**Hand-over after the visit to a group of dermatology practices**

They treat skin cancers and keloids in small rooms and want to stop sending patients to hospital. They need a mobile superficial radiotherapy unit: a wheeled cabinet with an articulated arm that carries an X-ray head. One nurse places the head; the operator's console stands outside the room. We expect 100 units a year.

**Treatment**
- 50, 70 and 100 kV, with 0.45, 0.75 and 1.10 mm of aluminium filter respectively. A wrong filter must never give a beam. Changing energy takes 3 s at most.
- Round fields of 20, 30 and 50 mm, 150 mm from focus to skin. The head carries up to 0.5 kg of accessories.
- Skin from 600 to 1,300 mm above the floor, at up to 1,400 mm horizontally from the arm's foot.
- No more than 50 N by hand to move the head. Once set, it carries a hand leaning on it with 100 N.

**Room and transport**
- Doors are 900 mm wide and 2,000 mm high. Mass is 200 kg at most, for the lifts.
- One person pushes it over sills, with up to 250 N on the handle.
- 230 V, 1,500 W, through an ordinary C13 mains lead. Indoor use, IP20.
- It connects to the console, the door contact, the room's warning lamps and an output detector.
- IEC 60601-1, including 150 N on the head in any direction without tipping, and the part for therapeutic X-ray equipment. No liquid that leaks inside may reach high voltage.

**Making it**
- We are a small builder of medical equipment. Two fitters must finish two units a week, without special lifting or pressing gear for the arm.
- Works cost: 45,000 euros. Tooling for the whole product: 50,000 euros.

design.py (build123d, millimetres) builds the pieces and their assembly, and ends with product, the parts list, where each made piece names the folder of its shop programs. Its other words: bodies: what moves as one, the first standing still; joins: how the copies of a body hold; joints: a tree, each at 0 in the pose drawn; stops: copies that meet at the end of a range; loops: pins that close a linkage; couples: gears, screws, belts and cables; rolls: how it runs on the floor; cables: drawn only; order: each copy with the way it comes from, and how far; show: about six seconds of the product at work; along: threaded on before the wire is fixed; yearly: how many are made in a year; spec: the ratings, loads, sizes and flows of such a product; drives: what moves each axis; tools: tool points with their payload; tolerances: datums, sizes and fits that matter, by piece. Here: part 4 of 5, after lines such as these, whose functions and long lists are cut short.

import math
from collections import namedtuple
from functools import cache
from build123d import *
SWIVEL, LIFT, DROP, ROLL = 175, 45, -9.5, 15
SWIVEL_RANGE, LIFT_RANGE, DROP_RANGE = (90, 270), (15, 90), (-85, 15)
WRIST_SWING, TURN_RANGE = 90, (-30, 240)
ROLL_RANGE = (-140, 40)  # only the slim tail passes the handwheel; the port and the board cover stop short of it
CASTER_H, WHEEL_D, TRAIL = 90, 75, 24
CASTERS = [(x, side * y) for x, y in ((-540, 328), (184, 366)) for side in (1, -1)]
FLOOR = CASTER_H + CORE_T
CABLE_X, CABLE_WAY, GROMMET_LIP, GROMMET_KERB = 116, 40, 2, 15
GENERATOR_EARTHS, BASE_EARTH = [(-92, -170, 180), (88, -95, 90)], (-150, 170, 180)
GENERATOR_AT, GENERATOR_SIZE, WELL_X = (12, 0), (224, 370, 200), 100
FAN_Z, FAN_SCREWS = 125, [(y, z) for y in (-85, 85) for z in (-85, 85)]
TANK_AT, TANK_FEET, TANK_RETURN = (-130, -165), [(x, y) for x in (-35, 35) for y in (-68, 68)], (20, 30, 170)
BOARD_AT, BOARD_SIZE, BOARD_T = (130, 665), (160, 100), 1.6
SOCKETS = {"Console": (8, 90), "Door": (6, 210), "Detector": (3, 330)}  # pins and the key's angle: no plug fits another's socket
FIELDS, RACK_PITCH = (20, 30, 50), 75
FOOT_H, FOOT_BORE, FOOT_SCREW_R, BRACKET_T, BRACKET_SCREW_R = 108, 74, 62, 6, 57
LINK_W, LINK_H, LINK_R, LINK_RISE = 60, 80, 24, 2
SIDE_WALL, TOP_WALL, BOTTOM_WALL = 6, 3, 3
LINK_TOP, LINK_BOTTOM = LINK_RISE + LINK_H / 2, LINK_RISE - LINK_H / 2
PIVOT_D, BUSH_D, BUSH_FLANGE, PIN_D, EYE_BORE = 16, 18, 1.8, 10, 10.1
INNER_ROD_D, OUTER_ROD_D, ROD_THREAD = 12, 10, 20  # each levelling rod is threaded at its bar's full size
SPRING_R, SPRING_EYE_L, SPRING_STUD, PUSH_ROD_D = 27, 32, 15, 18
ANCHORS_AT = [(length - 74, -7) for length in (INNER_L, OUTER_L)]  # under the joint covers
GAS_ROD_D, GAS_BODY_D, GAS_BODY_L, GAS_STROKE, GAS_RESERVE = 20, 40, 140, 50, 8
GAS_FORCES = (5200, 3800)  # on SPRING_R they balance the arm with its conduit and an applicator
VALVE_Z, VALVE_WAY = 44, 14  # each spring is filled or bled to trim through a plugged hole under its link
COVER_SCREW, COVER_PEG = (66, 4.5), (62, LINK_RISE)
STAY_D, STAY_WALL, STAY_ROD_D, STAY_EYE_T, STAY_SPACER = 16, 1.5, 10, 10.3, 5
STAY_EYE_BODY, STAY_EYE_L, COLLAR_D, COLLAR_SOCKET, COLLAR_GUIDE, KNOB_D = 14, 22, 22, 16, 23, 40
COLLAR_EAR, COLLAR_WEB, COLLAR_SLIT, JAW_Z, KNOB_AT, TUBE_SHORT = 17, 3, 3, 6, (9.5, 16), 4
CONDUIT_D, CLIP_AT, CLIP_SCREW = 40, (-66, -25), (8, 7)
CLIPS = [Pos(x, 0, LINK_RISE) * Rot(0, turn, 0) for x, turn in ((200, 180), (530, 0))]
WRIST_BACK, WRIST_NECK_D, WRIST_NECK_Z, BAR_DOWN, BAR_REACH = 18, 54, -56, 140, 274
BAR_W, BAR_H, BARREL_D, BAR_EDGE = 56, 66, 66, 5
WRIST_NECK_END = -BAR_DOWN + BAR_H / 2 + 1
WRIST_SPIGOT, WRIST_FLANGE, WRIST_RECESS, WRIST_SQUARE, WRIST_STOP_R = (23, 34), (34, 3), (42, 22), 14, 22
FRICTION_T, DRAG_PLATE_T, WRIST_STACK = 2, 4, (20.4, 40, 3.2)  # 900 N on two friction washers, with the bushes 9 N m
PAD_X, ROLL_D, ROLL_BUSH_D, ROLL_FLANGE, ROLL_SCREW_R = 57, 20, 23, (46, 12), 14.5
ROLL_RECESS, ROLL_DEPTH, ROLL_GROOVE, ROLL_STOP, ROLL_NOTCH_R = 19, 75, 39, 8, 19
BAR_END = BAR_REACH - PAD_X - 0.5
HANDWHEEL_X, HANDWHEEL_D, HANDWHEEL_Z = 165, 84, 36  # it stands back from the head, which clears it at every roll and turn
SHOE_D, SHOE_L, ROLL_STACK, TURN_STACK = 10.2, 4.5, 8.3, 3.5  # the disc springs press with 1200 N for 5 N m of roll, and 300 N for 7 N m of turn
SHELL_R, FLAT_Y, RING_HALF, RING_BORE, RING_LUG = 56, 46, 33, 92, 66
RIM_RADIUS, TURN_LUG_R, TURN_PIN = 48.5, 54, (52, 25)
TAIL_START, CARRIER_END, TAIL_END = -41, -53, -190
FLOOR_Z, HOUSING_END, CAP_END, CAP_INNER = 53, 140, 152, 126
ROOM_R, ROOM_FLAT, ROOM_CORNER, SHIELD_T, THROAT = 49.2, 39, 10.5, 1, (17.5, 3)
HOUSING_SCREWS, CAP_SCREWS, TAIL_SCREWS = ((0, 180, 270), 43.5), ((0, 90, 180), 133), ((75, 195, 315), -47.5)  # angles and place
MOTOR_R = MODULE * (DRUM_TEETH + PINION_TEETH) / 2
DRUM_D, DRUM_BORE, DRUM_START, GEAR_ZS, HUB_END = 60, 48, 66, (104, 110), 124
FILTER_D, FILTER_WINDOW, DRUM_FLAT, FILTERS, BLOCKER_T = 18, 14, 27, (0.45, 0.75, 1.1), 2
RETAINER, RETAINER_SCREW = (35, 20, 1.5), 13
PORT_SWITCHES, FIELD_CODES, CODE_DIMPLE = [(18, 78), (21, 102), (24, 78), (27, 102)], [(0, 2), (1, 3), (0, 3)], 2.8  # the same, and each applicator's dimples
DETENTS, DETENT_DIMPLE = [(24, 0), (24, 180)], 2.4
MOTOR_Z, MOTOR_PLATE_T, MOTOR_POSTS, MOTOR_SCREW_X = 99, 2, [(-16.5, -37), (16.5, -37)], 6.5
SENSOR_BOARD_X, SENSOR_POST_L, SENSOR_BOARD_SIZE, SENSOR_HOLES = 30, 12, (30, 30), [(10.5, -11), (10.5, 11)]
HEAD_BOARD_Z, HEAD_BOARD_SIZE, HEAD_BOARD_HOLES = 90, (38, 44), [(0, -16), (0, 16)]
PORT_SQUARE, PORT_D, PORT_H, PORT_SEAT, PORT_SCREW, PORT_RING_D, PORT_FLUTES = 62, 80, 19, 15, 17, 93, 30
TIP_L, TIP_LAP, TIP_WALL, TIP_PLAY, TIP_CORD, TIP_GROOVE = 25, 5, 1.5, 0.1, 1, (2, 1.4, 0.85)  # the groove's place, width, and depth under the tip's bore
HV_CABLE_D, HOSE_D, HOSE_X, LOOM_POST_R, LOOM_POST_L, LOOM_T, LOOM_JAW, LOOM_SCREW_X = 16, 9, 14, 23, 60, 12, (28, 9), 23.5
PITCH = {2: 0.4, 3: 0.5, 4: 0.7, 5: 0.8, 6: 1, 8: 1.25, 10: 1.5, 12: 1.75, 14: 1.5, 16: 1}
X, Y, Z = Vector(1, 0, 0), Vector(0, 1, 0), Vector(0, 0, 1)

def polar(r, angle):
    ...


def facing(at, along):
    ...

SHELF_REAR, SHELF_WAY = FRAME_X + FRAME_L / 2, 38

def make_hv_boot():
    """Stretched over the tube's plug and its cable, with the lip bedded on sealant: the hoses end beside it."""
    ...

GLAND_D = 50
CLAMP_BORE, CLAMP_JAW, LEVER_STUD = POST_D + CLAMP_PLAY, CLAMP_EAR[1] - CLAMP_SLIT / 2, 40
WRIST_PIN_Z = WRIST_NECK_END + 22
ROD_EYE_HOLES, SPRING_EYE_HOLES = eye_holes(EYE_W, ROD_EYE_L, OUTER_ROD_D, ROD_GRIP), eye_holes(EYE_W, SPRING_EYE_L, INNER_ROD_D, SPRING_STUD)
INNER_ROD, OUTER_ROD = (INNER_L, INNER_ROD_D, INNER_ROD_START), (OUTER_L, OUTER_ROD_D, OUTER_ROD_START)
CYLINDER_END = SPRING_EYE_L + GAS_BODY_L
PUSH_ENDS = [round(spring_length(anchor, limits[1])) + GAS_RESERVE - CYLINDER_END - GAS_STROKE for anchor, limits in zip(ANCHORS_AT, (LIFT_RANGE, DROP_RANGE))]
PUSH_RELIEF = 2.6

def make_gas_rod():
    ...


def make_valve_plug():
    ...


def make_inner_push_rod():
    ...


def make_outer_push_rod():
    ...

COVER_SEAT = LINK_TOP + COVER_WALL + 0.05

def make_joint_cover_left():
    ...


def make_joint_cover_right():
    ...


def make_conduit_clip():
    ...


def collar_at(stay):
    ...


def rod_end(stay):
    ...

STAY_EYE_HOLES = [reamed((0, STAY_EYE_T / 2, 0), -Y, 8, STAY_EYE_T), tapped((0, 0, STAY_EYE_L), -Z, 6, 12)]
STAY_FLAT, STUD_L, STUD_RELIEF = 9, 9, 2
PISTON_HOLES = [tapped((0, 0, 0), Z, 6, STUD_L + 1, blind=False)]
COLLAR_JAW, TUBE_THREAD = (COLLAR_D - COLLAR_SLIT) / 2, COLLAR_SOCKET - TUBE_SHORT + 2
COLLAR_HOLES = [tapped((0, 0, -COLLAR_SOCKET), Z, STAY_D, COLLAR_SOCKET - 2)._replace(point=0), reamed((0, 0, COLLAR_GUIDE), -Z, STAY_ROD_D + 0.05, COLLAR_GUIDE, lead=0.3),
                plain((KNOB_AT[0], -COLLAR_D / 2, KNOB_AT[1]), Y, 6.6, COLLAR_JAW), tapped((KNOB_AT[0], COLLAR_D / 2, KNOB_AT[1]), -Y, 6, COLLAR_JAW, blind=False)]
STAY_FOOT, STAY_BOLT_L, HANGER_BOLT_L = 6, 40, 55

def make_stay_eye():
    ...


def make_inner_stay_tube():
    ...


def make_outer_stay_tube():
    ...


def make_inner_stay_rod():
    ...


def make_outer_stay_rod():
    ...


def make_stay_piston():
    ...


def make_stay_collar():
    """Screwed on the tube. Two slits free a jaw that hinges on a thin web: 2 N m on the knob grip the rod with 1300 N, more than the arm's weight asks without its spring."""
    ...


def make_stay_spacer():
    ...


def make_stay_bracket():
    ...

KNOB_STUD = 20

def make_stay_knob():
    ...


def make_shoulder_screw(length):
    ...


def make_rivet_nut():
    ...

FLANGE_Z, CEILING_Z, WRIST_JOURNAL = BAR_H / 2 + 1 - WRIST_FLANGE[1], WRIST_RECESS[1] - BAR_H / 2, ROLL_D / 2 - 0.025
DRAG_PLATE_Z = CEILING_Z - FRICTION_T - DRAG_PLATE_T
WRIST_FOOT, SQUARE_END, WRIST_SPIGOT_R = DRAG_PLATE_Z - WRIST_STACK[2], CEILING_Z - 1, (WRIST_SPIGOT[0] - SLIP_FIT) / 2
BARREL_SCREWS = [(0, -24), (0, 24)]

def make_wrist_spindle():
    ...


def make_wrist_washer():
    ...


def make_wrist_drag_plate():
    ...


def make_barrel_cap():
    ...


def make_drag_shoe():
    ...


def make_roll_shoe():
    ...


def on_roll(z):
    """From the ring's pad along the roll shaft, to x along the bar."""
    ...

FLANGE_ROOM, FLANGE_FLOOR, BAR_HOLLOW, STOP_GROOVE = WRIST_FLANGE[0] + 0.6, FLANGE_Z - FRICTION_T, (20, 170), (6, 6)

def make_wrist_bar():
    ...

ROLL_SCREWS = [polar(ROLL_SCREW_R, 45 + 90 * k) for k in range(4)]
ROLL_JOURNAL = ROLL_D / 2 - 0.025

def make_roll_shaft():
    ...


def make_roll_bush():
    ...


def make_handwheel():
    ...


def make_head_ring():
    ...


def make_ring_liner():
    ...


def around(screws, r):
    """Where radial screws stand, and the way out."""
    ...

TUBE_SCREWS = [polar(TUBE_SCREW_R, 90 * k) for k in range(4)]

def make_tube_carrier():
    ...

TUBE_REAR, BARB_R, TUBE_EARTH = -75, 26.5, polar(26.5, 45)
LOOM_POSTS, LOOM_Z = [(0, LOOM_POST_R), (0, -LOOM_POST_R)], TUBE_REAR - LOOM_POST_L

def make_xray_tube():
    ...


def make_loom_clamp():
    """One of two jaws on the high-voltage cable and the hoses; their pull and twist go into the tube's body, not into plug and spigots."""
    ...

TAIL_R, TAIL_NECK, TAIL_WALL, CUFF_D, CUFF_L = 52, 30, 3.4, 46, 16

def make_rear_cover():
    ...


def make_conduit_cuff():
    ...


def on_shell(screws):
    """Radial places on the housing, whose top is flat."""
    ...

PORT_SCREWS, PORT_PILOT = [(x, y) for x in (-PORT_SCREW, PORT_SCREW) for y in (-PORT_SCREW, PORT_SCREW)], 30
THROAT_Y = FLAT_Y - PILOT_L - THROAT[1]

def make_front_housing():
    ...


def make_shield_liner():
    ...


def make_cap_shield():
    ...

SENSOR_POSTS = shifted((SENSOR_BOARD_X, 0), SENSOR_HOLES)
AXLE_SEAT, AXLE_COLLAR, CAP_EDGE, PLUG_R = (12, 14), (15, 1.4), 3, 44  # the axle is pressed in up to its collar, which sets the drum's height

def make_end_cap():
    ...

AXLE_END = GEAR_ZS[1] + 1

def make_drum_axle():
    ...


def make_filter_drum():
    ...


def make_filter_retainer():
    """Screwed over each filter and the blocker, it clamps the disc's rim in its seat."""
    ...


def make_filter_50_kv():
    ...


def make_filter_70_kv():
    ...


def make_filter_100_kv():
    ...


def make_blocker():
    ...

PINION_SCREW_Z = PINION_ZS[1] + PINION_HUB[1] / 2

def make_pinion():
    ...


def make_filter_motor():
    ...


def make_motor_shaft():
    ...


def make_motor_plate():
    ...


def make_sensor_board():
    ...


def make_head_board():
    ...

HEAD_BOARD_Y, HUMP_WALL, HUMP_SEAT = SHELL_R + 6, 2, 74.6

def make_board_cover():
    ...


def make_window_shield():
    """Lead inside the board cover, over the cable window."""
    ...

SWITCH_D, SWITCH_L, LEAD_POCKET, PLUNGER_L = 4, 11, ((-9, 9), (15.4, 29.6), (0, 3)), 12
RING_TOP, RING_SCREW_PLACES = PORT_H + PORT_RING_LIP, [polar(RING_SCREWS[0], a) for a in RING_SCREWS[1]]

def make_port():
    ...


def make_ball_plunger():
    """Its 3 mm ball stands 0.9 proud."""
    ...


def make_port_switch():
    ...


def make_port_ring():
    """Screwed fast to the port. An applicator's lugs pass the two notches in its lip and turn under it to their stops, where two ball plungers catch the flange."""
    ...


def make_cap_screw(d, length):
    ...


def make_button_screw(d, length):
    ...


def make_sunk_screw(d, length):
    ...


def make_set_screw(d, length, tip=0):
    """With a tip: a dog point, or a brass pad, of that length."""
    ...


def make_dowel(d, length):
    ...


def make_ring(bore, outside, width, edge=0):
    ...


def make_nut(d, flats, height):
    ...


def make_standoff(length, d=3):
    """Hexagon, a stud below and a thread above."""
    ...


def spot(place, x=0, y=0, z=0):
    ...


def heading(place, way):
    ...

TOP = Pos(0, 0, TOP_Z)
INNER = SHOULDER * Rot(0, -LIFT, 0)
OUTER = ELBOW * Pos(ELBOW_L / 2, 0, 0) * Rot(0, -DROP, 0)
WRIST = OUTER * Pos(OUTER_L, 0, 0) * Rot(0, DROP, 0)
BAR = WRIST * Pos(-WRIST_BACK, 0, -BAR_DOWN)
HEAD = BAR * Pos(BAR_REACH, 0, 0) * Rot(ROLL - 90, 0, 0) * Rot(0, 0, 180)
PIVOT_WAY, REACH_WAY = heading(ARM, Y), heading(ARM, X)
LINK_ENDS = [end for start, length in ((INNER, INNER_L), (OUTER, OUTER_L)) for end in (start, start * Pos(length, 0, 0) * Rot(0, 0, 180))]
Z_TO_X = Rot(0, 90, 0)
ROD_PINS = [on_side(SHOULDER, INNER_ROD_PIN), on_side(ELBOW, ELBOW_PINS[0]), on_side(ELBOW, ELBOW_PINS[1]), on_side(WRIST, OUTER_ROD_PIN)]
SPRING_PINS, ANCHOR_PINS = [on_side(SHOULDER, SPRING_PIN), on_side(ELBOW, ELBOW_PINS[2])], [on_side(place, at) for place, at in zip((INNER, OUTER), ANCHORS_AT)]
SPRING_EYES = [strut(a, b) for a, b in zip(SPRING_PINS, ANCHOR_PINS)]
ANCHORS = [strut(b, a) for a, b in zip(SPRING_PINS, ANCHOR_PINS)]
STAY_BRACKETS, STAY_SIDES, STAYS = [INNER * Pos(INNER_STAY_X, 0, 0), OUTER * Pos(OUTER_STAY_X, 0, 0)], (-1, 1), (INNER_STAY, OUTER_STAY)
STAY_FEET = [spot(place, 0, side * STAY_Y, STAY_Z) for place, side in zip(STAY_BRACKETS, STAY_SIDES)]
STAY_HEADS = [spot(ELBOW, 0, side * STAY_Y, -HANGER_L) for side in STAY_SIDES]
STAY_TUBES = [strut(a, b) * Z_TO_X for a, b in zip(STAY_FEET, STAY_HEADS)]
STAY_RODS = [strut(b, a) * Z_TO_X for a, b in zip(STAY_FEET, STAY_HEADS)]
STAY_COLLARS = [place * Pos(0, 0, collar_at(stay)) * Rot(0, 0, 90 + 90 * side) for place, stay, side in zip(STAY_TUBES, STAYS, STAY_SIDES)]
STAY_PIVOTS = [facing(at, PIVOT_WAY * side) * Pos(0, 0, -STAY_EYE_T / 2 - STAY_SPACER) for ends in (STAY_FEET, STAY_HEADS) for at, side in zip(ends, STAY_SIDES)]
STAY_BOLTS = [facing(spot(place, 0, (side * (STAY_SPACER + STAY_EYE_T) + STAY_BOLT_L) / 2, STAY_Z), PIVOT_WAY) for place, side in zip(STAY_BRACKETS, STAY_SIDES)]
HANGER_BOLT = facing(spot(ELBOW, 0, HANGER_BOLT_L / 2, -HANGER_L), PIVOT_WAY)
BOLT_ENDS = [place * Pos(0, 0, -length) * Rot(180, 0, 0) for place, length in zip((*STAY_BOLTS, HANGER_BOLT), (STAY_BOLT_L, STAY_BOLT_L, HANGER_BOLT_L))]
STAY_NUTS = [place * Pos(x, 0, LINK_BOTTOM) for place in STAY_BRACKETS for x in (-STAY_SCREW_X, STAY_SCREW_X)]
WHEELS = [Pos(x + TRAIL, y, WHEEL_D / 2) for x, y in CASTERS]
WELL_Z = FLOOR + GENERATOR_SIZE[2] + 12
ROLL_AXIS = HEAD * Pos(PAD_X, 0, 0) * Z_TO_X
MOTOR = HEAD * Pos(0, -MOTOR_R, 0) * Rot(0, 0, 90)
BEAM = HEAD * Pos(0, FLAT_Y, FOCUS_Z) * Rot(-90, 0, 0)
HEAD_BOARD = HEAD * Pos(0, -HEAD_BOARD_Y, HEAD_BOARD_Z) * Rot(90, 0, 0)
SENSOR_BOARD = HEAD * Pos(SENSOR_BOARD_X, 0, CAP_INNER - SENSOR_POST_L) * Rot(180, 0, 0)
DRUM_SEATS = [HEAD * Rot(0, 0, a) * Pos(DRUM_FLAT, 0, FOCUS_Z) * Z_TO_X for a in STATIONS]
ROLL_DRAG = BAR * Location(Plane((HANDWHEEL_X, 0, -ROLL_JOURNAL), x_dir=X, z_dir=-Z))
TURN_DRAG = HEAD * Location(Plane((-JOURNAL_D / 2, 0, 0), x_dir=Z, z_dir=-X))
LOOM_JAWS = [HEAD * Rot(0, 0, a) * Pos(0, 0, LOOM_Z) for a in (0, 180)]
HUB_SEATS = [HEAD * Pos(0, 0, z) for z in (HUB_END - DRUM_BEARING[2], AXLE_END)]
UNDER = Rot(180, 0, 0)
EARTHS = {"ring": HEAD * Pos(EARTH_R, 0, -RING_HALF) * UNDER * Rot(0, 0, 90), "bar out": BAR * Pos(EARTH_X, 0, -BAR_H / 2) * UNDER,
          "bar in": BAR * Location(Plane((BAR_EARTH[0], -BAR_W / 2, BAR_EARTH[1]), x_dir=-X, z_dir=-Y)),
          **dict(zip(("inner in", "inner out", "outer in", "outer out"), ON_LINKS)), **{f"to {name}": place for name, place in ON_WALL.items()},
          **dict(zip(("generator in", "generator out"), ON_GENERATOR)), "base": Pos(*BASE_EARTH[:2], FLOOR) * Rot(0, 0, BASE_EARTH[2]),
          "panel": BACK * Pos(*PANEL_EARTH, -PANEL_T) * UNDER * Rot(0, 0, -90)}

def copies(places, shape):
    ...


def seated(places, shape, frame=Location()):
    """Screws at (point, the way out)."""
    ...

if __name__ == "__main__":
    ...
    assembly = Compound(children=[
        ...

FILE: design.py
        SPRING_EYES[0] * Z_TO_X * Pos(0, 0, PUSH_ENDS[0]) * make_gas_rod(),  # Inner gas rod-1
        SPRING_EYES[1] * Z_TO_X * Pos(0, 0, PUSH_ENDS[1]) * make_gas_rod(),  # Outer gas rod-1
        SPRING_EYES[0] * Z_TO_X * make_inner_push_rod(),  # Inner push rod-1
        SPRING_EYES[1] * Z_TO_X * make_outer_push_rod(),  # Outer push rod-1
        *seated([(at - PIVOT_WAY * 20, PIVOT_WAY) for at in ROD_PINS + SPRING_PINS], make_dowel(PIN_D, 40)),  # Eye dowel
        *seated([(at - PIVOT_WAY * LINK_W / 2, PIVOT_WAY) for at in ANCHOR_PINS], make_dowel(PIN_D, LINK_W)),  # Anchor dowel
        *copies([place * Pos(x - VALVE_Z, 0, LINK_BOTTOM) for place, (x, _) in zip((INNER, OUTER), ANCHORS_AT)], make_valve_plug()),  # Valve plug
        *copies(LINK_ENDS, make_joint_cover_left()),  # Joint cover left
        *copies(LINK_ENDS, make_joint_cover_right()),  # Joint cover right
        *copies([end * Pos(COVER_SCREW[0], side * COVER_SCREW[1], COVER_SEAT) for end in LINK_ENDS for side in (1, -1)], make_button_screw(3, 6)),  # Cover screw
        *copies([INNER * clip for clip in CLIPS], make_conduit_clip()),  # Conduit clip
        *seated([(spot(clip, x, -LINK_W / 2 - 5, CLIP_SCREW[1]), -Y) for clip in CLIPS for x in (-CLIP_SCREW[0], CLIP_SCREW[0])], make_button_screw(5, 10), INNER),  # Clip screw
        *copies(STAY_BRACKETS, make_stay_bracket()),  # Stay bracket
        *copies(STAY_NUTS, make_rivet_nut()),  # Rivet nut
        *copies([place * Pos(0, 0, -STAY_FOOT) * UNDER for place in STAY_NUTS], make_cap_screw(5, 14)),  # Stay bracket screw
        *copies(STAY_TUBES + STAY_RODS, make_stay_eye()),  # Stay eye
        STAY_TUBES[0] * make_inner_stay_tube(),  # Inner stay tube-1
        STAY_TUBES[1] * make_outer_stay_tube(),  # Outer stay tube-1
        STAY_RODS[0] * make_inner_stay_rod(),  # Inner stay rod-1
        STAY_RODS[1] * make_outer_stay_rod(),  # Outer stay rod-1
        *copies(STAY_COLLARS, make_stay_collar()),  # Stay collar
        *copies([place * facing((KNOB_AT[0], -COLLAR_D / 2, KNOB_AT[1]), -Y) for place in STAY_COLLARS], make_stay_knob()),  # Stay knob
        *copies([place * Pos(0, 0, rod_end(stay)) for place, stay in zip(STAY_RODS, STAYS)], make_stay_piston()),  # Stay piston
        *copies(STAY_PIVOTS, make_stay_spacer()),  # Stay spacer
        *copies(STAY_BOLTS, make_shoulder_screw(STAY_BOLT_L)),  # Stay pivot screw
        HANGER_BOLT * make_shoulder_screw(HANGER_BOLT_L),  # Hanger screw-1
        *copies(BOLT_ENDS, make_ring(6.4, 12, 1.6)),  # Stay washer
        *copies([place * Pos(0, 0, 1.6) for place in BOLT_ENDS], make_nut(6, 10, 7)),  # Stay nut

        BAR * make_wrist_spindle(),  # Wrist spindle-1
        WRIST * facing((-WRIST_BACK - 25, 0, WRIST_PIN_Z), X) * make_dowel(6, 50),  # Wrist dowel-1
        WRIST * Pos(-WRIST_BACK - WRIST_STOP_R, 0, WRIST_NECK_END - 6) * make_dowel(5, 18),  # Wrist stop pin-1
        *copies([BAR * Pos(0, 0, z) for z in (FLANGE_FLOOR - 15.5, CEILING_Z + 0.5)], make_roll_bush()),  # Wrist bush
        *copies([BAR * Pos(0, 0, z) for z in (FLANGE_FLOOR, CEILING_Z - FRICTION_T)], make_ring(WRIST_STACK[0], WRIST_FLANGE[0], FRICTION_T)),  # Wrist friction washer
        BAR * Pos(0, 0, DRAG_PLATE_Z) * make_wrist_drag_plate(),  # Wrist drag plate-1
        BAR * Pos(0, 0, WRIST_FOOT) * make_ring(*WRIST_STACK),  # Wrist drag springs-1
        BAR * Pos(0, 0, WRIST_FOOT) * make_wrist_washer(),  # Wrist washer-1
        BAR * Pos(0, 0, WRIST_FOOT - 3) * UNDER * make_cap_screw(8, 16),  # Wrist screw-1
        BAR * make_wrist_bar(),  # Wrist bar-1
        BAR * Pos(0, 0, -BAR_H / 2) * make_barrel_cap(),  # Barrel cap-1
        *seated([((*p, -BAR_H / 2 - 5.91), -Z) for p in BARREL_SCREWS], make_sunk_screw(3, 12), BAR),  # Barrel cap screw
        ROLL_DRAG * make_roll_shoe(),  # Roll shoe-1
        ROLL_DRAG * Pos(0, 0, SHOE_L) * make_ring(5.2, 10, ROLL_STACK),  # Roll drag springs-1
        ROLL_DRAG * Pos(0, 0, SHOE_L + ROLL_STACK + 10) * make_set_screw(12, 10),  # Roll drag screw-1
        *seated([((x, 0, 0), -X) for x in (BAR_END - ROLL_RECESS, BAR_END - ROLL_DEPTH + 14)], make_roll_bush(), BAR),  # Roll bush
        BAR * Pos(on_roll(ROLL_GROOVE), 0, -32.8) * UNDER * make_set_screw(6, 25, 3),  # Roll keeper screw-1
        BAR * Pos(on_roll(ROLL_STOP), 0, -31.4) * UNDER * make_set_screw(6, 12, 4.2),  # Roll stop screw-1
        BAR * Pos(HANDWHEEL_X, 0, HANDWHEEL_Z) * make_handwheel(),  # Handwheel-1
        BAR * Pos(HANDWHEEL_X, 0, ROLL_JOURNAL + 50) * make_set_screw(10, 50, 2),  # Handwheel stud-1
        ROLL_AXIS * make_roll_shaft(),  # Roll shaft-1
        *seated([((*p, ROLL_FLANGE[1]), Z) for p in ROLL_SCREWS], make_cap_screw(5, 20), ROLL_AXIS),  # Roll shaft screw
        HEAD * make_head_ring(),  # Head ring-1
        *copies([HEAD * turn * Pos(0, 0, RING_HALF) for turn in (Location(), UNDER)], make_ring_liner()),  # Ring liner
        TURN_DRAG * make_drag_shoe(),  # Drag shoe-1
        TURN_DRAG * Pos(0, 0, SHOE_L) * make_ring(5.2, 10, TURN_STACK),  # Turn drag springs-1
        TURN_DRAG * Pos(0, 0, SHOE_L + TURN_STACK + 12) * make_set_screw(12, 12),  # Turn drag screw-1
        HEAD * Pos(*polar(*TURN_PIN), -RING_HALF - 7) * make_dowel(4, 16),  # Turn stop pin-1

        HEAD * make_tube_carrier(),  # Tube carrier-1
        HEAD * make_xray_tube(),  # X-ray tube-1
        *seated([((*p, CARRIER_END - 6), -Z) for p in TUBE_SCREWS], make_cap_screw(4, 14), HEAD),  # Tube screw
        HEAD * Pos(0, 0, TUBE_REAR) * UNDER * make_hv_boot(),  # HV boot-1
        *seated([((*p, TUBE_REAR), -Z) for p in LOOM_POSTS], make_standoff(LOOM_POST_L, 4), HEAD),  # Loom standoff
        *copies(LOOM_JAWS, make_loom_clamp()),  # Loom clamp
        *seated([((*p, LOOM_Z - LOOM_T), -Z) for p in LOOM_POSTS], make_button_screw(4, 20), HEAD),  # Loom post screw
        *copies([jaw * facing((LOOM_SCREW_X, LOOM_JAW[1], -LOOM_T / 2), Y) for jaw in LOOM_JAWS], make_button_screw(4, 16)),  # Loom clamp screw
        HEAD * make_rear_cover(),  # Rear cover-1
        HEAD * Pos(0, 0, TAIL_END) * make_conduit_cuff(),  # Conduit cuff-1
        *seated(around(TAIL_SCREWS, TAIL_R - 0.09), make_sunk_screw(3, 8), HEAD),  # Rear cover screw
        HEAD * make_front_housing(),  # Front housing-1
        *seated(around(HOUSING_SCREWS, SHELL_R - 6.5), make_cap_screw(4, 16), HEAD),  # Housing screw
        HEAD * make_shield_liner(),  # Shield liner-1
        HEAD * make_cap_shield(),  # Cap shield-1
        HEAD * make_window_shield(),  # Window shield-1
        BEAM * Pos(0, 0, THROAT_Y - FLAT_Y) * make_ring(THROAT[0], PORT_PILOT - 0.2, THROAT[1]),  # Primary collimator-1
        HEAD * make_end_cap(),  # End cap-1
        *seated([(at - out * 0.09, out) for at, out in on_shell(CAP_SCREWS)], make_sunk_screw(3, 12), HEAD),  # Cap screw
        HEAD * Pos(0, -PLUG_R, CAP_END - 0.09) * make_sunk_screw(3, 8),  # Cap puller plug-1
        HEAD * make_drum_axle(),  # Drum axle-1
        *copies(HUB_SEATS, make_ring(10, 12.9, 5)),  # Drum bearing inner
        *copies(HUB_SEATS, make_ring(13.4, 19, 5, 0.3)),  # Drum bearing outer
        HEAD * Pos(0, 0, AXLE_END - 1) * make_ring(5.3, 12.5, 1),  # Drum washer-1
        HEAD * Pos(0, 0, AXLE_END - 1) * UNDER * make_button_screw(5, 8),  # Drum screw-1
        HEAD * make_filter_drum(),  # Filter drum-1
        DRUM_SEATS[0] * UNDER * make_blocker(),  # Blocker-1
        DRUM_SEATS[1] * UNDER * make_filter_50_kv(),  # Filter 50 kV-1
        DRUM_SEATS[2] * UNDER * make_filter_70_kv(),  # Filter 70 kV-1
        DRUM_SEATS[3] * UNDER * make_filter_100_kv(),  # Filter 100 kV-1
        *copies(DRUM_SEATS, make_filter_retainer()),  # Filter retainer
        *copies([seat * Pos(x, 0, RETAINER[2]) for seat in DRUM_SEATS for x in (-RETAINER_SCREW, RETAINER_SCREW)], make_button_screw(3, 5)),  # Retainer screw
        *seated([((*p, CAP_INNER), -Z) for p in MOTOR_POSTS], make_standoff(25), HEAD),  # Motor standoff
        HEAD * Pos(0, 0, MOTOR_Z) * make_motor_plate(),  # Motor plate-1
        *seated([((*p, MOTOR_Z), -Z) for p in MOTOR_POSTS], make_button_screw(3, 6), HEAD),  # Motor plate screw
        HEAD * Pos(0, -MOTOR_R, MOTOR_Z) * make_filter_motor(),  # Filter motor-1
        *seated([((x, -MOTOR_R, MOTOR_Z + MOTOR_PLATE_T), Z) for x in (-MOTOR_SCREW_X, MOTOR_SCREW_X)], make_cap_screw(2, 5), HEAD),  # Motor screw
        MOTOR * Pos(0, 0, MOTOR_Z) * make_motor_shaft(),  # Motor shaft-1
        MOTOR * make_pinion(),  # Pinion-1
        MOTOR * facing((-4.2, 0, PINION_SCREW_Z), -X) * make_set_screw(3, 3),  # Pinion screw-1
        *seated([((*p, CAP_INNER), -Z) for p in SENSOR_POSTS], make_standoff(SENSOR_POST_L), HEAD),  # Sensor standoff
        SENSOR_BOARD * make_sensor_board(),  # Sensor board-1
        *seated([((*p, BOARD_T), Z) for p in SENSOR_HOLES], make_button_screw(3, 6), SENSOR_BOARD),  # Sensor screw
        *seated([((*p, SHELL_R - HEAD_BOARD_Y), Z) for p in HEAD_BOARD_HOLES], make_standoff(6), HEAD_BOARD),  # Head standoff
        HEAD_BOARD * make_head_board(),  # Head board-1
        HEAD * make_board_cover(),  # Board cover-1
        *seated([((*p, HUMP_SEAT - HEAD_BOARD_Y), Z) for p in HEAD_BOARD_HOLES], make_cap_screw(3, 16), HEAD_BOARD),  # Board cover screw
        BEAM * make_port(),  # Port-1
        *seated([((*p, PORT_SEAT - 5), Z) for p in PORT_SCREWS], make_cap_screw(4, 16), BEAM),  # Port screw
        *copies([BEAM * Pos(*polar(*at), PORT_SEAT) for at in PORT_SWITCHES], make_port_switch()),  # Port switch
        *copies([BEAM * Pos(*polar(*at), PORT_SEAT) for at in DETENTS], make_ball_plunger()),  # Port plunger
        BEAM * make_port_ring(),  # Port ring-1
        *seated([((*p, RING_TOP - 0.09), Z) for p in RING_SCREW_PLACES], make_sunk_screw(3, 10), BEAM),  # Port ring screw
    ])


# ================================================================ product
def every(piece, first, last=None):
    """every("Pin", 4) is Pin-1 to Pin-4; every("Pin", 3, 4) is Pin-3 and Pin-4."""
    return [f"{piece}-{n}" for n in (range(first, last + 1) if last else range(1, first + 1))]


def ones(*pieces, n=1):
    return [f"{piece}-{n}" for piece in pieces]


def thread(male, d, start, end, pitch=None):
    return {"male": male, "d": d, "pitch": pitch or PITCH[d], "from": list(start), "to": list(end)}


def screwed(d, z0, z1, pitch=None):
    return [thread(True, d, (0, 0, z0), (0, 0, z1), pitch)]


def nutted(holes):
    return [thread(False, h.d, h.at, h.at + h.along * h.depth) for h in holes if h.kind == "tapped"]


def well(at, way):
    return [thread(False, 32, at, Vector(at) + way * 12, 1.5)]


def made(material, finish, **more):
    return {"material": material, "finish": finish, **more}


def bought(name, finish="stainless steel", material="steel", **more):
    return {"bought": name, "finish": finish, "material": material, **more}


def standoff(length, d=3):
    return bought(f"hexagon standoff M{d}x{length} male-female", "brass", "brass", threads=screwed(d, 0, -d - 2) + [thread(False, d, (0, 0, length), (0, 0, length - min(length - 0.4, 2 * d + 2)))])


WHITE, CREAM, GREY, DARK, BRIGHT = "#eeeee8 paint", "#dddcd0 paint", "#8d8d8a paint", "#595855 plastic", "aluminium"
STEEL, ALU, EXTRUDED, SHEET_ALU, INOX, TURNING_INOX = "mild steel S235", "aluminium 6061-T6", "aluminium 6063-T6", "aluminium 5052-H32", "stainless steel 304", "stainless steel 303"
CASTER, SWIVEL_BEARING, GEARMOTOR = "twin-wheel swivel castor 75 mm with brake, M12 stem, 100 kg", "tapered roller bearing 32007", "DC motor 24 V 2 W, 16 mm, with 84:1 gearhead"
GAS = [f"gas spring {GAS_ROD_D}/{GAS_BODY_D}, stroke {GAS_STROKE}, filled to {newtons} N once fitted, M14x1.5 studs, side valve, grease chamber for any position" for newtons in GAS_FORCES]
CYLINDER_STUD, ROD_STUD, UNIT_NECK = screwed(14, SPRING_EYE_L, SPRING_EYE_L - SPRING_STUD), screwed(14, 0, -SPRING_STUD), screwed(22, -1, -14, 1)

MADE = {
    "Base core": made(STEEL, "dark grey paint"), "Ballast plate": made(STEEL, "dark grey paint"), "Base cover": made("ABS", DARK), "Frame side": made(STEEL, "zinc steel"), "Shelf": made(STEEL, "zinc steel"),
    "Bulkhead": made(STEEL, "zinc steel"), "Top plate": made(STEEL, "zinc steel"), "Front cover": made("ABS V0", CREAM), "Front inset": made("ABS", DARK),
    "Cover block": made("ABS", "white plastic"), "Drip tray": made("ABS V0", "white plastic"), "Rear panel": made(SHEET_ALU, CREAM), "Top tray": made("ABS", DARK), "Rear tray": made("ABS", DARK), "Applicator rack": made(SHEET_ALU, CREAM),
    "Handle bracket": made(ALU, BRIGHT), "Handle": made(EXTRUDED, BRIGHT), "Handle plug": made(ALU, BRIGHT), "Control board": made("FR4", "green plastic"),
    **{f"Applicator {field}": made("brass C360", "chrome") for field in FIELDS}, **{f"Applicator tip {field}": made("acrylic", "clear") for field in FIELDS},
    "Swivel foot": made(ALU, BRIGHT), "Post": made(TURNING_INOX, "stainless steel"), "Spindle": made("alloy steel 42CrMo4", "steel"), "Stop disc": made(STEEL, "zinc steel"), "Swivel shim": made(INOX, "stainless steel"),
    "Swivel clamp": made(ALU, WHITE), "Conduit bracket": made(SHEET_ALU, BRIGHT), "Shoulder knuckle": made(ALU, WHITE), "Elbow block": made(ALU, WHITE), "Wrist knuckle": made(ALU, WHITE),
    "Inner link": made(EXTRUDED, WHITE), "Outer link": made(EXTRUDED, WHITE), "Pivot pin": made("alloy steel 42CrMo4", "steel"), "Pivot axle": made("alloy steel 42CrMo4", "steel"),
    "Rod eye": made("phosphor bronze", "bronze", threads=nutted(ROD_EYE_HOLES)), "Spring eye": made("phosphor bronze", "bronze", threads=nutted(SPRING_EYE_HOLES)), "Spring anchor": made(ALU, BRIGHT),
    "Pivot bush": made("phosphor bronze", "bronze"),
    **{f"{name} push rod": made("steel C45", "steel", threads=screwed(12, SPRING_EYE_L - SPRING_STUD, SPRING_EYE_L - PUSH_RELIEF)) for name in ("Inner", "Outer")},
    **{f"{name} levelling rod": made("steel C45", "steel", threads=screwed(d, start, start + ROD_THREAD) + screwed(d, length - start, length - start - ROD_THREAD))
       for name, (length, d, start) in (("Inner", INNER_ROD), ("Outer", OUTER_ROD))},
    "Joint cover left": made("ABS", "#8d8d8a plastic"), "Joint cover right": made("ABS", "#8d8d8a plastic"), "Conduit clip": made("PA12", GREY),
    "Stay bracket": made(ALU, WHITE), "Stay eye": made(INOX, "stainless steel", threads=nutted(STAY_EYE_HOLES)), "Stay collar": made(ALU, "black paint", threads=nutted(COLLAR_HOLES)), "Stay spacer": made("acetal (POM)", "white plastic"),
    **{f"{name} stay tube": made(INOX, "stainless steel", threads=screwed(STAY_D, collar_at(stay) - TUBE_SHORT, collar_at(stay) - TUBE_SHORT - TUBE_THREAD)) for name, stay in zip(("Inner", "Outer"), STAYS)},
    **{f"{name} stay rod": made(TURNING_INOX, "stainless steel", threads=screwed(6, STAY_EYE_L - STUD_L, STAY_EYE_L - STUD_RELIEF) + screwed(6, rod_end(stay) + STUD_L, rod_end(stay) + STUD_RELIEF))
       for name, stay in zip(("Inner", "Outer"), STAYS)},
    "Stay piston": made("brass C360", "brass", threads=nutted(PISTON_HOLES)),
    "Wrist spindle": made("alloy steel 42CrMo4", "steel"), "Wrist washer": made(TURNING_INOX, "stainless steel"), "Wrist bar": made(ALU, WHITE), "Barrel cap": made("acetal (POM)", "black plastic"),
    "Wrist drag plate": made(TURNING_INOX, "stainless steel"), "Roll shoe": made("phenolic laminate", "brown plastic"), "Drag shoe": made("phenolic laminate", "brown plastic"),
    "Handwheel": made(ALU, CREAM), "Roll shaft": made("steel C45", "steel"), "Head ring": made(ALU, WHITE), "Ring liner": made("acetal (POM)", "black plastic"),
    "Tube carrier": made(ALU, BRIGHT), "Rear cover": made(ALU, WHITE), "Front housing": made(ALU, WHITE), "Loom clamp": made(ALU, BRIGHT), "End cap": made(ALU, WHITE),
    "Drum axle": made(TURNING_INOX, "stainless steel"), "Filter drum": made("brass C360", "brass"), "Filter retainer": made("brass C260", "brass"), "Pinion": made(TURNING_INOX, "stainless steel"), "Motor plate": made(INOX, "stainless steel"),
    **{f"Filter {kv} kV": made("aluminium 1050-H14", BRIGHT) for kv in (50, 70, 100)},
    "Sensor board": made("FR4", "green plastic"), "Head board": made("FR4", "green plastic"), "Board cover": made("PA12", WHITE),
    "Port": made(ALU, BRIGHT), "Port ring": made(ALU, BRIGHT), "Rear rail": made(STEEL, "zinc steel"), "Front block": made("ABS", "white plastic"),
}

STANDARD = {
    "Ballast screw": "ISO7380 M8x20", "Frame foot screw": "ISO4762 M8x16", "Frame top screw": "ISO4762 M8x14", "Side screw": "ISO7380 M6x10", "Generator screw": "ISO4762 M8x16", "Transformer screw": "ISO4762 M10x100",
    "Fan screw": "ISO4762 M5x16", "Cooler screw": "ISO7380 M5x10", "Unit screw": "ISO7380 M4x8", "Board screw": "ISO7380 M3x6", "Earth screw": "ISO7380 M4x8", "Earth nut": "ISO4032 M4", "Panel screw": "ISO7380 M5x12",
    "Side nut": "CLINCH M6", "Shelf nut": "CLINCH M5", "Bulkhead nut": "CLINCH M4", "Panel fan screw": "ISO7380 M4x14", "Panel fan nut": "ISO10511 M4",
    "Rack screw": "ISO7380 M4x10", "Rack nut": "ISO4032 M4", "Tray screw": "ISO7380 M4x12", "Handle screw": "ISO4762 M8x25", "Handle set screw": "ISO4026 M5x5", "Foot screw": "ISO4762 M10x30",
    "Stop disc screw": "ISO4762 M8x20", "Bracket screw": "ISO4762 M5x16", "Swivel clamp screw": "ISO7380 M8x16", "Lever washer": "ISO7089 M8", "Axle screw": "ISO7380 M6x12", "Axle set screw": "ISO4026 M6x10",
    "Cover screw": "ISO7380 M3x6", "Clip screw": "ISO7380 M5x10", "Stay bracket screw": "ISO4762 M5x14", "Stay washer": "ISO7089 M6", "Stay nut": "ISO7040 M6",
    "Wrist screw": "ISO4762 M8x16", "Barrel cap screw": "ISO10642 M3x12",
    "Roll drag screw": "ISO4026 M12x10", "Turn drag screw": "ISO4026 M12x12", "Loom post screw": "ISO7380 M4x20", "Loom clamp screw": "ISO7380 M4x16", "Retainer screw": "ISO7380 M3x5",
    "Roll shaft screw": "ISO4762 M5x20", "Tube screw": "ISO4762 M4x14", "Rear cover screw": "ISO10642 M3x8", "Housing screw": "ISO4762 M4x16",
    "Cap screw": "ISO10642 M3x12", "Cap puller plug": "ISO10642 M3x8", "Drum bearing inner": "BEARING 6800", "Drum bearing outer": "BEARING 6800", "Drum screw": "ISO7380 M5x8",
    "Motor plate screw": "ISO7380 M3x6", "Motor screw": "ISO4762 M2x5", "Pinion screw": "ISO4026 M3x3", "Sensor screw": "ISO7380 M3x6", "Board cover screw": "ISO4762 M3x16", "Port screw": "ISO4762 M4x16",
    "Port ring screw": "ISO10642 M3x10", "Rail nut": "CLINCH M5", "Rail screw": "ISO4762 M6x16", "Front screw": "ISO7380 M5x16",
}
BOUGHT = {
    "Caster stem": bought(CASTER, "zinc steel", grams=55, threads=screwed(12, CASTER_H, CASTER_H + 14)), "Caster fork": bought(CASTER, "dark grey plastic", "PA6", grams=120),
    "Caster hubs": bought(CASTER, "#b8bab8 plastic", "PA6", grams=130), "Caster tyre": bought(CASTER, "#3a3a3a plastic", "polyurethane", grams=22),
    "Generator": bought("X-ray generator 100 kV 1 kW, 230 V, with filament supply, 3% trip and HV-on contact", BRIGHT, "aluminium", grams=22000,
                        threads=well((WELL_X - GENERATOR_AT[0], 0, WELL_Z - FLOOR), -Z) + [thread(False, 4, (x, y, GENERATOR_SIZE[2]), (x, y, GENERATOR_SIZE[2] - 10)) for x, y, _ in GENERATOR_EARTHS]),
    "HV plug": bought("high-voltage cable plug R10, 100 kV", "white plastic", "rubber", grams=150, threads=screwed(32, 0, -10, 1.5)),
    "HV boot": bought(f"silicone boot for a plug R10 on {HV_CABLE_D} mm cable", "black rubber", "silicone"),
    "Transformer": bought("toroidal isolating transformer 230 V 1500 VA with thermal fuse, inrush limiter and potted centre", "black plastic", "steel", grams=11000),
    "Radiator": bought("water-to-air heat exchanger 1.2 kW with thermal switch", "copper", "copper", grams=2800, threads=[thread(False, 5, (-22, y, FAN_Z + z), (-8, y, FAN_Z + z)) for y, z in FAN_SCREWS]),
    "Fan": bought("fan 24 V 20 W, 200 x 200 x 60", "black plastic", "PBT", grams=800), "Panel fan": bought("fan 24 V 12 W, 120 x 120 x 38, 330 m3/h", "black plastic", "PBT", grams=330),
    "Pump": bought("coolant pump 24 V 40 W, 4 l/min", "black plastic", "steel", grams=1400),
    "Flow switch": bought("flow switch 2.5 l/min, M14x1.5 with seal, 2 NO, 24 V 1 A", "black plastic", "PPS", grams=100, threads=screwed(14, 0, -10)),
    **{name: bought(f"split cable entry grommet for a {hole} mm hole, pierced to suit, IP54", "black rubber", "rubber EPDM") for name, hole in (("Deck grommet", CABLE_WAY), ("Shelf grommet", SHELF_WAY))},
    **{f"Tip ring {field}": bought(f"O-ring {field + 2} x {TIP_CORD}, silicone 50 Shore A", "white rubber", "silicone") for field in FIELDS},
    "Tank": bought("coolant tank 1.6 l with cap and M14x1.5 return port, filled", "white plastic", "HDPE", grams=1900, threads=[thread(False, 14, TANK_RETURN, Vector(TANK_RETURN) - Z * 13)]),
    "Power supply": bought("medical power supply 230 V to 24 V 150 W", BRIGHT, "aluminium", grams=500),
    "Contactor": bought("contactor 230 V 16 A, coil 24 V, with mirror contact", "grey plastic", "PA6", grams=350), "Stop button": bought("emergency stop button 22 mm, 2 NC, 24 V 3 A", "red plastic", "PA6", grams=60, threads=UNIT_NECK),
    "Key switch": bought("key switch 22 mm, 24 V 3 A", "chrome", "zinc", grams=70, threads=UNIT_NECK), "Beam lamp": bought("LED indicator lamp 22 mm, 24 V 20 mA", "#f0b400 plastic", "PC", grams=25, threads=UNIT_NECK),
    **{f"{name} socket": bought(f"circular panel socket 22 mm, {pins} pins, keyed at {key} degrees", "black plastic", "PA6", grams=35, threads=UNIT_NECK) for name, (pins, key) in SOCKETS.items()},
    "Panel nut": bought("lock nut M22x1", "black plastic", "PA6", grams=2, threads=[thread(False, 22, (0, 0, 0), (0, 0, 4), 1)]),
    "Mains inlet": bought("IEC C14 inlet 250 V 10 A with filter, fuses and switch", "black plastic", "PA6", grams=110),
    "Earth lug": bought("insulated ring terminal M4", "grey plastic", "copper", grams=3), "Earth washer": bought("toothed lock washer DIN 6797 A4.3"),
    "Board standoff": standoff(10), "Motor standoff": standoff(25), "Sensor standoff": standoff(SENSOR_POST_L), "Head standoff": standoff(6), "Loom standoff": standoff(LOOM_POST_L, 4),
    "Swivel bearing cup": bought(SWIVEL_BEARING, "steel", grams=75), "Swivel bearing cone": bought(SWIVEL_BEARING, "steel", grams=150),
    "Swivel lever": bought(f"adjustable clamping lever M8x{LEVER_STUD}", "dark grey paint", "zinc", grams=100, threads=screwed(8, 0, -LEVER_STUD)),
    "Axle washer": bought("washer DIN 440 6.6 x 22 x 2", "zinc steel"), "Valve plug": bought(f"blanking plug for a {VALVE_WAY} mm hole", "white rubber", "rubber"),
    "Anchor screw": bought("brass-tipped set screw M6x16, with locking patch", threads=screwed(6, 0, -14)),
    "Port plunger": bought(f"ball plunger M5x{PLUNGER_L}, 8 to 14 N, with locking patch", threads=screwed(5, 0, -PLUNGER_L)),
    "Pin keeper screw": bought("dog-point set screw ISO 4028 M6x12, 45H, with locking patch", "blackened steel", threads=screwed(6, 0, -9)),
    "Conduit gland": bought("conduit fitting M50", "grey plastic", "PA6", grams=38, threads=screwed(GLAND_D, 0, -BRACKET_T - 7, 1.5)),
    "Conduit cuff": bought("rubber swivel cuff for 40 mm conduit", "black rubber", "rubber", grams=16),
    "Gland nut": bought("lock nut M50", "grey plastic", "PA6", grams=9, threads=[thread(False, GLAND_D, (0, 0, 0), (0, 0, 6), 1.5)]),
    **{name: bought("PTFE-lined bronze bush 20x23x15", "bronze", "bronze") for name in ("Roll bush", "Wrist bush")},
    "Wrist friction washer": bought("friction washer 20.4 x 34 x 2", "brown plastic", "phenolic laminate"),
    "Inner gas cylinder": bought(GAS[0], "black paint", grams=700, threads=CYLINDER_STUD), "Inner gas rod": bought(GAS[0], "chrome", grams=280, threads=ROD_STUD),
    "Outer gas cylinder": bought(GAS[1], "black paint", grams=700, threads=CYLINDER_STUD), "Outer gas rod": bought(GAS[1], "chrome", grams=280, threads=ROD_STUD),
    **{name: bought(f"hardened dowel pin ISO 8734 {size}", "steel") for name, size in (("Eye dowel", "10x40"), ("Anchor dowel", "10x60"), ("Wrist stop pin", "5x18"), ("Turn stop pin", "4x16"), ("Stop disc dowel", "8x20"))},
    "Spindle dowel": bought("coiled spring pin ISO 8748 8x70"), "Wrist dowel": bought("coiled spring pin ISO 8748 6x50"),
    "Rivet nut": bought("steel rivet nut M5, small head, knurled", "zinc steel", threads=[thread(False, 5, (0, 0, BOTTOM_WALL), (0, 0, 9))]),
    "Stay knob": bought(f"star knob {KNOB_D} mm with M6x{KNOB_STUD} stud and steel hub", "black plastic", "PA6", grams=24, threads=screwed(6, 0, -KNOB_STUD)),
    **{name: bought(f"shoulder screw ISO 7379 8x{length} M6, 12.9", "blackened steel", threads=screwed(6, -length, -length - 11)) for name, length in (("Stay pivot screw", STAY_BOLT_L), ("Hanger screw", HANGER_BOLT_L))},
    "Wrist drag springs": bought("stack of 2 disc springs DIN 2093 C40 in series, free 4.6", "steel", "spring steel", grams=15),
    "Roll drag springs": bought("stack of 16 disc springs DIN 2093 A10, four nests of four, free 9", "steel", "spring steel"),
    "Turn drag springs": bought("stack of 6 disc springs DIN 2093 A10 in series, free 4.5", "steel", "spring steel"),
    "Handwheel stud": bought("brass-tipped set screw M10x50", threads=screwed(10, 0, -48)),
    "Roll keeper screw": bought("dog-point set screw ISO 4028 M6x25, 45H, with locking patch", "blackened steel", threads=screwed(6, 0, -22)),
    "Roll stop screw": bought("dog-point set screw ISO 4028 M6x12, 45H, with locking patch", "blackened steel", threads=screwed(6, 0, -7.8)),
    "X-ray tube": bought("metal-ceramic X-ray tube 100 kV 1 kW, water-cooled, lead-shielded", grams=2900,
                         threads=well((0, 0, TUBE_REAR), Z) + [thread(False, 4, (*p, TUBE_REAR), (*p, TUBE_REAR + 9)) for p in LOOM_POSTS]),
    "Drum washer": bought("washer 5.3 x 12.5 x 1"), "Blocker": bought(f"lead disc {FILTER_D} x {BLOCKER_T}", "grey paint", "lead", grams=5.7),
    **{name: bought("X-ray shielding lead sheet 1 mm, sealed and self-adhesive, cut to size", "grey paint", "lead", grams=grams) for name, grams in (("Shield liner", 288), ("Cap shield", 74), ("Window shield", 9.5))},
    "Primary collimator": bought("lead washer 17.5 x 29.8 x 3", "grey paint", "lead", grams=15.5),
    "Port switch": bought("miniature plunger switch, M4 body, 5 V 10 mA, 1 mm travel, with leads", grams=1, threads=screwed(SWITCH_D, 0, -SWITCH_L)),
    "Filter motor": bought(GEARMOTOR, "black paint", grams=42, threads=[thread(False, 2, (x, 0, 0), (x, 0, -4.5)) for x in (-MOTOR_SCREW_X, MOTOR_SCREW_X)]), "Motor shaft": bought(GEARMOTOR, grams=2),
}
LINKS, AXLE, EARTHING = ("Inner", "Outer"), ("Pivot axle", "Axle washer", "Axle screw", "Axle set screw"), ("Earth washer", "Earth lug", "Earth screw")
LEVELLING_EYES = [every("Spring eye", 3, 4), every("Rod eye", 2)]


def earthed(*names):
    """Washer, lug and screw of these earth points."""
    return [copy for name in names for copy in ones(*EARTHING, n=list(EARTHS).index(name) + 1)]


def link_body(k):
    """What moves with link k: 1 the inner, 2 the outer."""
    return [f"{LINKS[k - 1]} link-1", *every("Pivot bush", 4 * k - 3, 4 * k), *every("Cover screw", 4 * k - 3, 4 * k), *every("Joint cover left", 2 * k - 1, 2 * k), *every("Joint cover right", 2 * k - 1, 2 * k),
            *every("Stay bracket screw", 2 * k - 1, 2 * k), *every("Rivet nut", 2 * k - 1, 2 * k), *ones("Anchor dowel", "Valve plug", "Stay bracket", "Stay spacer", "Stay pivot screw", "Stay washer", "Stay nut", n=k)]


BODIES = {
    "frame": ["Base core-1"],
    **{f"caster {k}": [f"Caster fork-{k}"] for k in range(1, 5)},
    **{f"wheel {k}": [f"Caster hubs-{k}", *every("Caster tyre", 2 * k - 1, 2 * k)] for k in range(1, 5)},
    "shoulder": [*ones("Shoulder knuckle", "Spindle", "Spindle dowel", "Swivel shim", "Stop disc"), "Eye dowel-1", "Eye dowel-5",
                 *(copy for piece in ("Stop disc screw", "Stop disc dowel", "Swivel bearing cone", "Pivot pin", "Pin keeper screw") for copy in every(piece, 2))],
    "inner link": [*link_body(1), *every("Conduit clip", 2), *every("Clip screw", 4), *earthed("inner in", "inner out")],
    "elbow block": ["Elbow block-1", *ones(*AXLE), *ones(*AXLE, n=2), "Eye dowel-2", "Eye dowel-3", "Eye dowel-6", *every("Stay spacer", 3, 4), "Hanger screw-1", "Stay washer-3", "Stay nut-3"],
    "outer link": [*link_body(2), *earthed("outer in", "outer out")],
    **{name: members for k, side in enumerate(LINKS, 1) for name, members in {
        f"{side.lower()} levelling rod": [f"{side} levelling rod-1", *LEVELLING_EYES[k - 1]],
        f"{side.lower()} gas cylinder": [f"{side} gas cylinder-1", *ones("Spring anchor", "Anchor screw", n=k)],
        f"{side.lower()} gas rod": [f"{side} gas rod-1", f"{side} push rod-1", f"Spring eye-{k}"],
        f"{side.lower()} stay tube": [f"{side} stay tube-1", *ones("Stay eye", "Stay collar", "Stay knob", n=k)],
        f"{side.lower()} stay rod": [f"{side} stay rod-1", f"Stay eye-{k + 2}", f"Stay piston-{k}"]}.items()},
    "wrist knuckle": [*ones("Wrist knuckle", "Wrist spindle", "Wrist dowel", "Wrist stop pin", "Wrist drag plate", "Wrist drag springs", "Wrist washer", "Wrist screw"), *ones(*AXLE, n=3), "Eye dowel-4"],
    "wrist bar": [*ones("Wrist bar", "Barrel cap", "Roll shoe", "Roll drag springs", "Roll drag screw", "Roll keeper screw", "Roll stop screw", "Handwheel", "Handwheel stud"),
                  *(copy for piece in ("Barrel cap screw", "Wrist bush", "Wrist friction washer", "Roll bush") for copy in every(piece, 2)), *earthed("bar in", "bar out")],
    "ring": [*ones("Head ring", "Roll shaft", "Drag shoe", "Turn drag springs", "Turn drag screw", "Turn stop pin"), *earthed("ring"), *every("Roll shaft screw", 4), *every("Ring liner", 2)],
    "head": [*ones("Tube carrier", "X-ray tube", "Rear cover", "Conduit cuff", "Front housing", "Shield liner", "Cap shield", "Window shield", "Primary collimator", "End cap", "Cap puller plug", "Drum axle",
                   "Drum washer", "Drum screw", "Motor plate", "Filter motor", "Sensor board", "Head board", "Board cover", "Port", "Port ring"), "HV plug-2", "HV boot-1",
             *(copy for piece in ("Tube screw", "Port screw", "Port switch", "Port ring screw") for copy in every(piece, 4)),
             *(copy for piece in ("Rear cover screw", "Housing screw", "Cap screw") for copy in every(piece, 3)),
             *(copy for piece in ("Drum bearing inner", "Motor standoff", "Motor plate screw", "Motor screw", "Sensor standoff", "Sensor screw", "Head standoff", "Board cover screw",
                                  "Loom standoff", "Loom clamp", "Loom post screw", "Loom clamp screw", "Port plunger") for copy in every(piece, 2))],
    "drum": [*ones("Filter drum", "Blocker", "Filter 50 kV", "Filter 70 kV", "Filter 100 kV"), *every("Filter retainer", 4), *every("Retainer screw", 8), *every("Drum bearing outer", 2)],
    "pinion": ones("Pinion", "Motor shaft", "Pinion screw"),
}


def joined(how, one, others):
    return [[other, one, how] for other in others]


# Castor stems, rod and stay studs, stay collars, drag screws, port switches, and the screws of stop disc, axles, wrist, roll shaft, pinion, retainers and drum go in with threadlocker, which is no join here
JOINS = [
    *joined("glue", "Base core-1", ["Base cover-1"]), *joined("glue", "Front cover-1", ["Front inset-1", *every("Cover block", 4), *every("Front block", 4)]), *joined("glue", "Handle-1", every("Handle plug", 2)),
    *joined("snap", "Rear panel-1", ["Mains inlet-1"]),
    *joined("press", "Shelf-1", [*every("Side nut", 4), *every("Shelf nut", 14)]), *joined("press", "Bulkhead-1", [*every("Side nut", 5, 14), *every("Bulkhead nut", 9)]),
    *joined("press", "Rear rail-1", every("Rail nut", 4)), *joined("press", "Top plate-1", ["Deck grommet-1"]), *joined("press", "Shelf-1", ["Shelf grommet-1"]),
    *joined("rests", "Applicator rack-1", [f"Applicator {field}-1" for field in FIELDS]), *(join for field in FIELDS for join in joined("press", f"Tip ring {field}-1", ones(f"Applicator {field}", f"Applicator tip {field}"))),
    *joined("press", "Post-1", ["Swivel foot-1", *every("Swivel bearing cup", 2)]), *joined("press", "Spindle-1", ["Swivel bearing cone-2", "Spindle dowel-1", *every("Stop disc dowel", 2)]),
    *joined("press", "Shoulder knuckle-1", ["Spindle dowel-1", *every("Pivot pin", 2), "Eye dowel-1", "Eye dowel-5"]),
    *joined("press", "Elbow block-1", ["Eye dowel-2", "Eye dowel-3", "Eye dowel-6"]),
    *joined("press", "Wrist knuckle-1", [*ones("Wrist dowel", "Wrist stop pin"), "Eye dowel-4"]),
    *(join for k, side in enumerate(LINKS, 1) for join in joined("press", f"{side} link-1", [*every("Pivot bush", 4 * k - 3, 4 * k), f"Anchor dowel-{k}", f"Valve plug-{k}"])),
    *(join for k, side in enumerate(LINKS, 1) for join in joined("crimp", f"{side} link-1", every("Rivet nut", 2 * k - 1, 2 * k))),
    *(join for k, side in enumerate(LINKS, 1) for join in joined("weld", f"{side} stay tube-1", [f"Stay eye-{k}"])),  # TIG
    *joined("press", "Wrist spindle-1", ["Wrist dowel-1"]), *joined("press", "Wrist bar-1", [*every("Wrist bush", 2), *every("Roll bush", 2)]),
    *joined("press", "Head ring-1", [*every("Ring liner", 2), "Turn stop pin-1"]),  # the liners' flanges are also shut in between carrier and housing
    *joined("glue", "Front housing-1", ["Shield liner-1"]), *joined("glue", "End cap-1", ["Cap shield-1"]), *joined("glue", "Board cover-1", ["Window shield-1"]),  # each is also shut in
    *joined("press", "HV plug-2", ["HV boot-1"]), *joined("snap", "Rear cover-1", ["Conduit cuff-1"]), *joined("press", "End cap-1", ["Drum axle-1"]),
    *joined("press", "Filter drum-1", every("Drum bearing outer", 2)),
    *joined("glue", "Handwheel-1", ["Handwheel stud-1"]),  # threadlocker
]


def joint(name, on, moves, at, axis, kind="hinge", **more):
    return {"name": name, "type": kind, "on": on, "moves": moves, "at": list(at), "axis": list(axis), **more}


def about(limits, pose):
    return [limit - pose for limit in limits]


RAISE, TUBE_WAY = -PIVOT_WAY, heading(HEAD, Z)
JOINTS = [
    joint("swivel", "frame", "shoulder", TOP.position, Z, range=about(SWIVEL_RANGE, SWIVEL), holds_by=["Swivel clamp-1", "Shoulder knuckle-1"]),
    joint("shoulder", "shoulder", "inner link", INNER.position, RAISE, range=about(LIFT_RANGE, LIFT), holds_by=["Stay collar-1", "Inner stay rod-1"]),
    joint("elbow level", "inner link", "elbow block", LINK_ENDS[1].position, RAISE),
    joint("elbow", "elbow block", "outer link", OUTER.position, RAISE, range=about(DROP_RANGE, DROP), holds_by=["Stay collar-2", "Outer stay rod-1"]),
    joint("wrist level", "outer link", "wrist knuckle", WRIST.position, RAISE),
    joint("wrist swivel", "wrist knuckle", "wrist bar", BAR.position, Z, range=[-WRIST_SWING, WRIST_SWING], holds_by=["Wrist friction washer-2", "Wrist drag plate-1"]),
    joint("head roll", "wrist bar", "ring", ROLL_AXIS.position, REACH_WAY, range=about(ROLL_RANGE, ROLL), holds_by=["Handwheel stud-1", "Roll shaft-1"]),
    joint("head turn", "ring", "head", HEAD.position, TUBE_WAY, range=list(TURN_RANGE), holds_by=["Drag shoe-1", "Tube carrier-1"]),
    joint("filter drum", "head", "drum", spot(HEAD, z=GEAR_ZS[1]), TUBE_WAY),
    joint("filter motor", "head", "pinion", spot(MOTOR, z=MOTOR_Z), TUBE_WAY),
    *(j for k, (side, knuckle) in enumerate((("inner", "shoulder"), ("outer", "elbow block"))) for j in (
        joint(f"{side} levelling rod", knuckle, f"{side} levelling rod", ROD_PINS[2 * k], RAISE),
        joint(f"{side} spring pivot", f"{side} link", f"{side} gas cylinder", ANCHOR_PINS[k], RAISE),
        joint(f"{side} spring stroke", f"{side} gas cylinder", f"{side} gas rod", spot(ANCHORS[k], CYLINDER_END), heading(ANCHORS[k], X), "slide"),
        joint(f"{side} stay pivot", f"{side} link", f"{side} stay tube", STAY_FEET[k], RAISE),
        joint(f"{side} stay stroke", f"{side} stay tube", f"{side} stay rod", STAY_COLLARS[k].position, heading(STAY_TUBES[k], Z), "slide"))),
    *(j for k, (place, wheel) in enumerate(zip(CASTERS, WHEELS), 1) for j in (
        joint(f"caster {k}", "frame", f"caster {k}", (*place, CASTER_H - 10), Z), joint(f"wheel {k}", f"caster {k}", f"wheel {k}", wheel.position, Y))),
]
LOOPS = [{"between": pair, "at": list(at), "axis": list(RAISE)} for k, (side, near, far) in enumerate((("inner", "shoulder", "elbow block"), ("outer", "elbow block", "wrist knuckle"))) for pair, at in (
    ([f"{side} levelling rod", far], ROD_PINS[2 * k + 1]), ([f"{side} gas rod", near], SPRING_PINS[k]), ([f"{side} stay rod", "elbow block"], STAY_HEADS[k]))]
STOPS = [{"joint": name, "at": at, "between": pair} for name, limits, pairs in (
    ("swivel", about(SWIVEL_RANGE, SWIVEL), [["Stop disc-1", "Top plate-1"]] * 2),
    ("shoulder", about(LIFT_RANGE, LIFT), [["Stay piston-1", "Stay collar-1"], ["Stay eye-3", "Stay collar-1"]]),
    ("elbow", about(DROP_RANGE, DROP), [["Stay eye-4", "Stay collar-2"], ["Stay piston-2", "Stay collar-2"]]),
    ("wrist swivel", (-WRIST_SWING, WRIST_SWING), [["Wrist stop pin-1", "Wrist bar-1"]] * 2),
    ("head roll", about(ROLL_RANGE, ROLL), [["Roll stop screw-1", "Roll shaft-1"]] * 2),
    ("head turn", TURN_RANGE, [["Turn stop pin-1", "Tube carrier-1"]] * 2)) for at, pair in zip(limits, pairs)]


def put(names, way=None, travel=40):
    step = {"put": [names] if isinstance(names, str) else names}
    return step if way is None else {**step, "from": list(way), "travel": travel}


def led(names, *moves):
    return {"put": [names] if isinstance(names, str) else names, "path": [list(move) for move in moves]}


def group(name, *steps):
    return {"group": name, "steps": list(steps)}


def each(piece, ways, travel=30, first=1):
    return [put(f"{piece}-{k}", way, travel) for k, way in enumerate(ways, first)]


def pivot_steps(end):
    """The four ends of the links, from the shoulder outward."""
    if end == 0:
        return [*each("Pivot pin", (PIVOT_WAY, -PIVOT_WAY)), put(every("Pin keeper screw", 2), Z)]
    return [put(copy, way, travel) for copy, way, travel in zip(ones(*AXLE, n=end), (PIVOT_WAY, -PIVOT_WAY, -PIVOT_WAY, Z), (70, 20, 20, 40))]


def link_steps(k, place, length):
    """Bushes, gas spring, levelling rod and stay bracket go into a link; then it meets its two knuckles."""
    side, along, up, n = LINKS[k - 1], heading(place, X), heading(place, Z), 4 * k - 3
    spring_way = heading(SPRING_EYES[k - 1], X)
    return [
        group(f"{side} spring", put([f"{side} gas cylinder-1", f"{side} gas rod-1"]), put(f"Spring anchor-{k}", spring_way), put(f"Anchor screw-{k}", heading(ANCHORS[k - 1], Y)),
              put(f"{side} push rod-1", -spring_way), put(f"Spring eye-{k}", -spring_way)),
        group(f"{side} rod", put(f"{side} levelling rod-1"), *(put(copy, along * way) for copy, way in zip(LEVELLING_EYES[k - 1], (-1, 1)))),
        group(f"{side} arm", put(f"{side} link-1"), put(every("Rivet nut", 2 * k - 1, 2 * k), -up), led(f"@{side} spring", up * 13, along * (length + 60)), put(f"Anchor dowel-{k}", -PIVOT_WAY, 70), led(f"@{side} rod", -up * 5, along * (length + 60)),
              *(led(f"Pivot bush-{n + i}", PIVOT_WAY * (7 * way), along * (50 * end)) for i, (way, end) in enumerate(((-1, -1), (1, -1), (1, 1), (-1, 1)))),
              put(f"Stay bracket-{k}", -up), put([*every("Stay bracket screw", 2 * k - 1, 2 * k), f"Valve plug-{k}"], -up)),
        put(f"@{side} arm", along, 120), *pivot_steps(2 * k - 2), put([f"Eye dowel-{2 * k - 1}", f"Eye dowel-{k + 4}"], PIVOT_WAY, 60),
        put(("Elbow block-1", "@wrist")[k - 1], along, 120), *pivot_steps(2 * k - 1), put(f"Eye dowel-{2 * k}", PIVOT_WAY, 60)]


def bolt_steps(screw, k):
    return [put(screw, PIVOT_WAY, 75), put(f"Stay washer-{k}", -PIVOT_WAY), put(f"Stay nut-{k}", -PIVOT_WAY)]
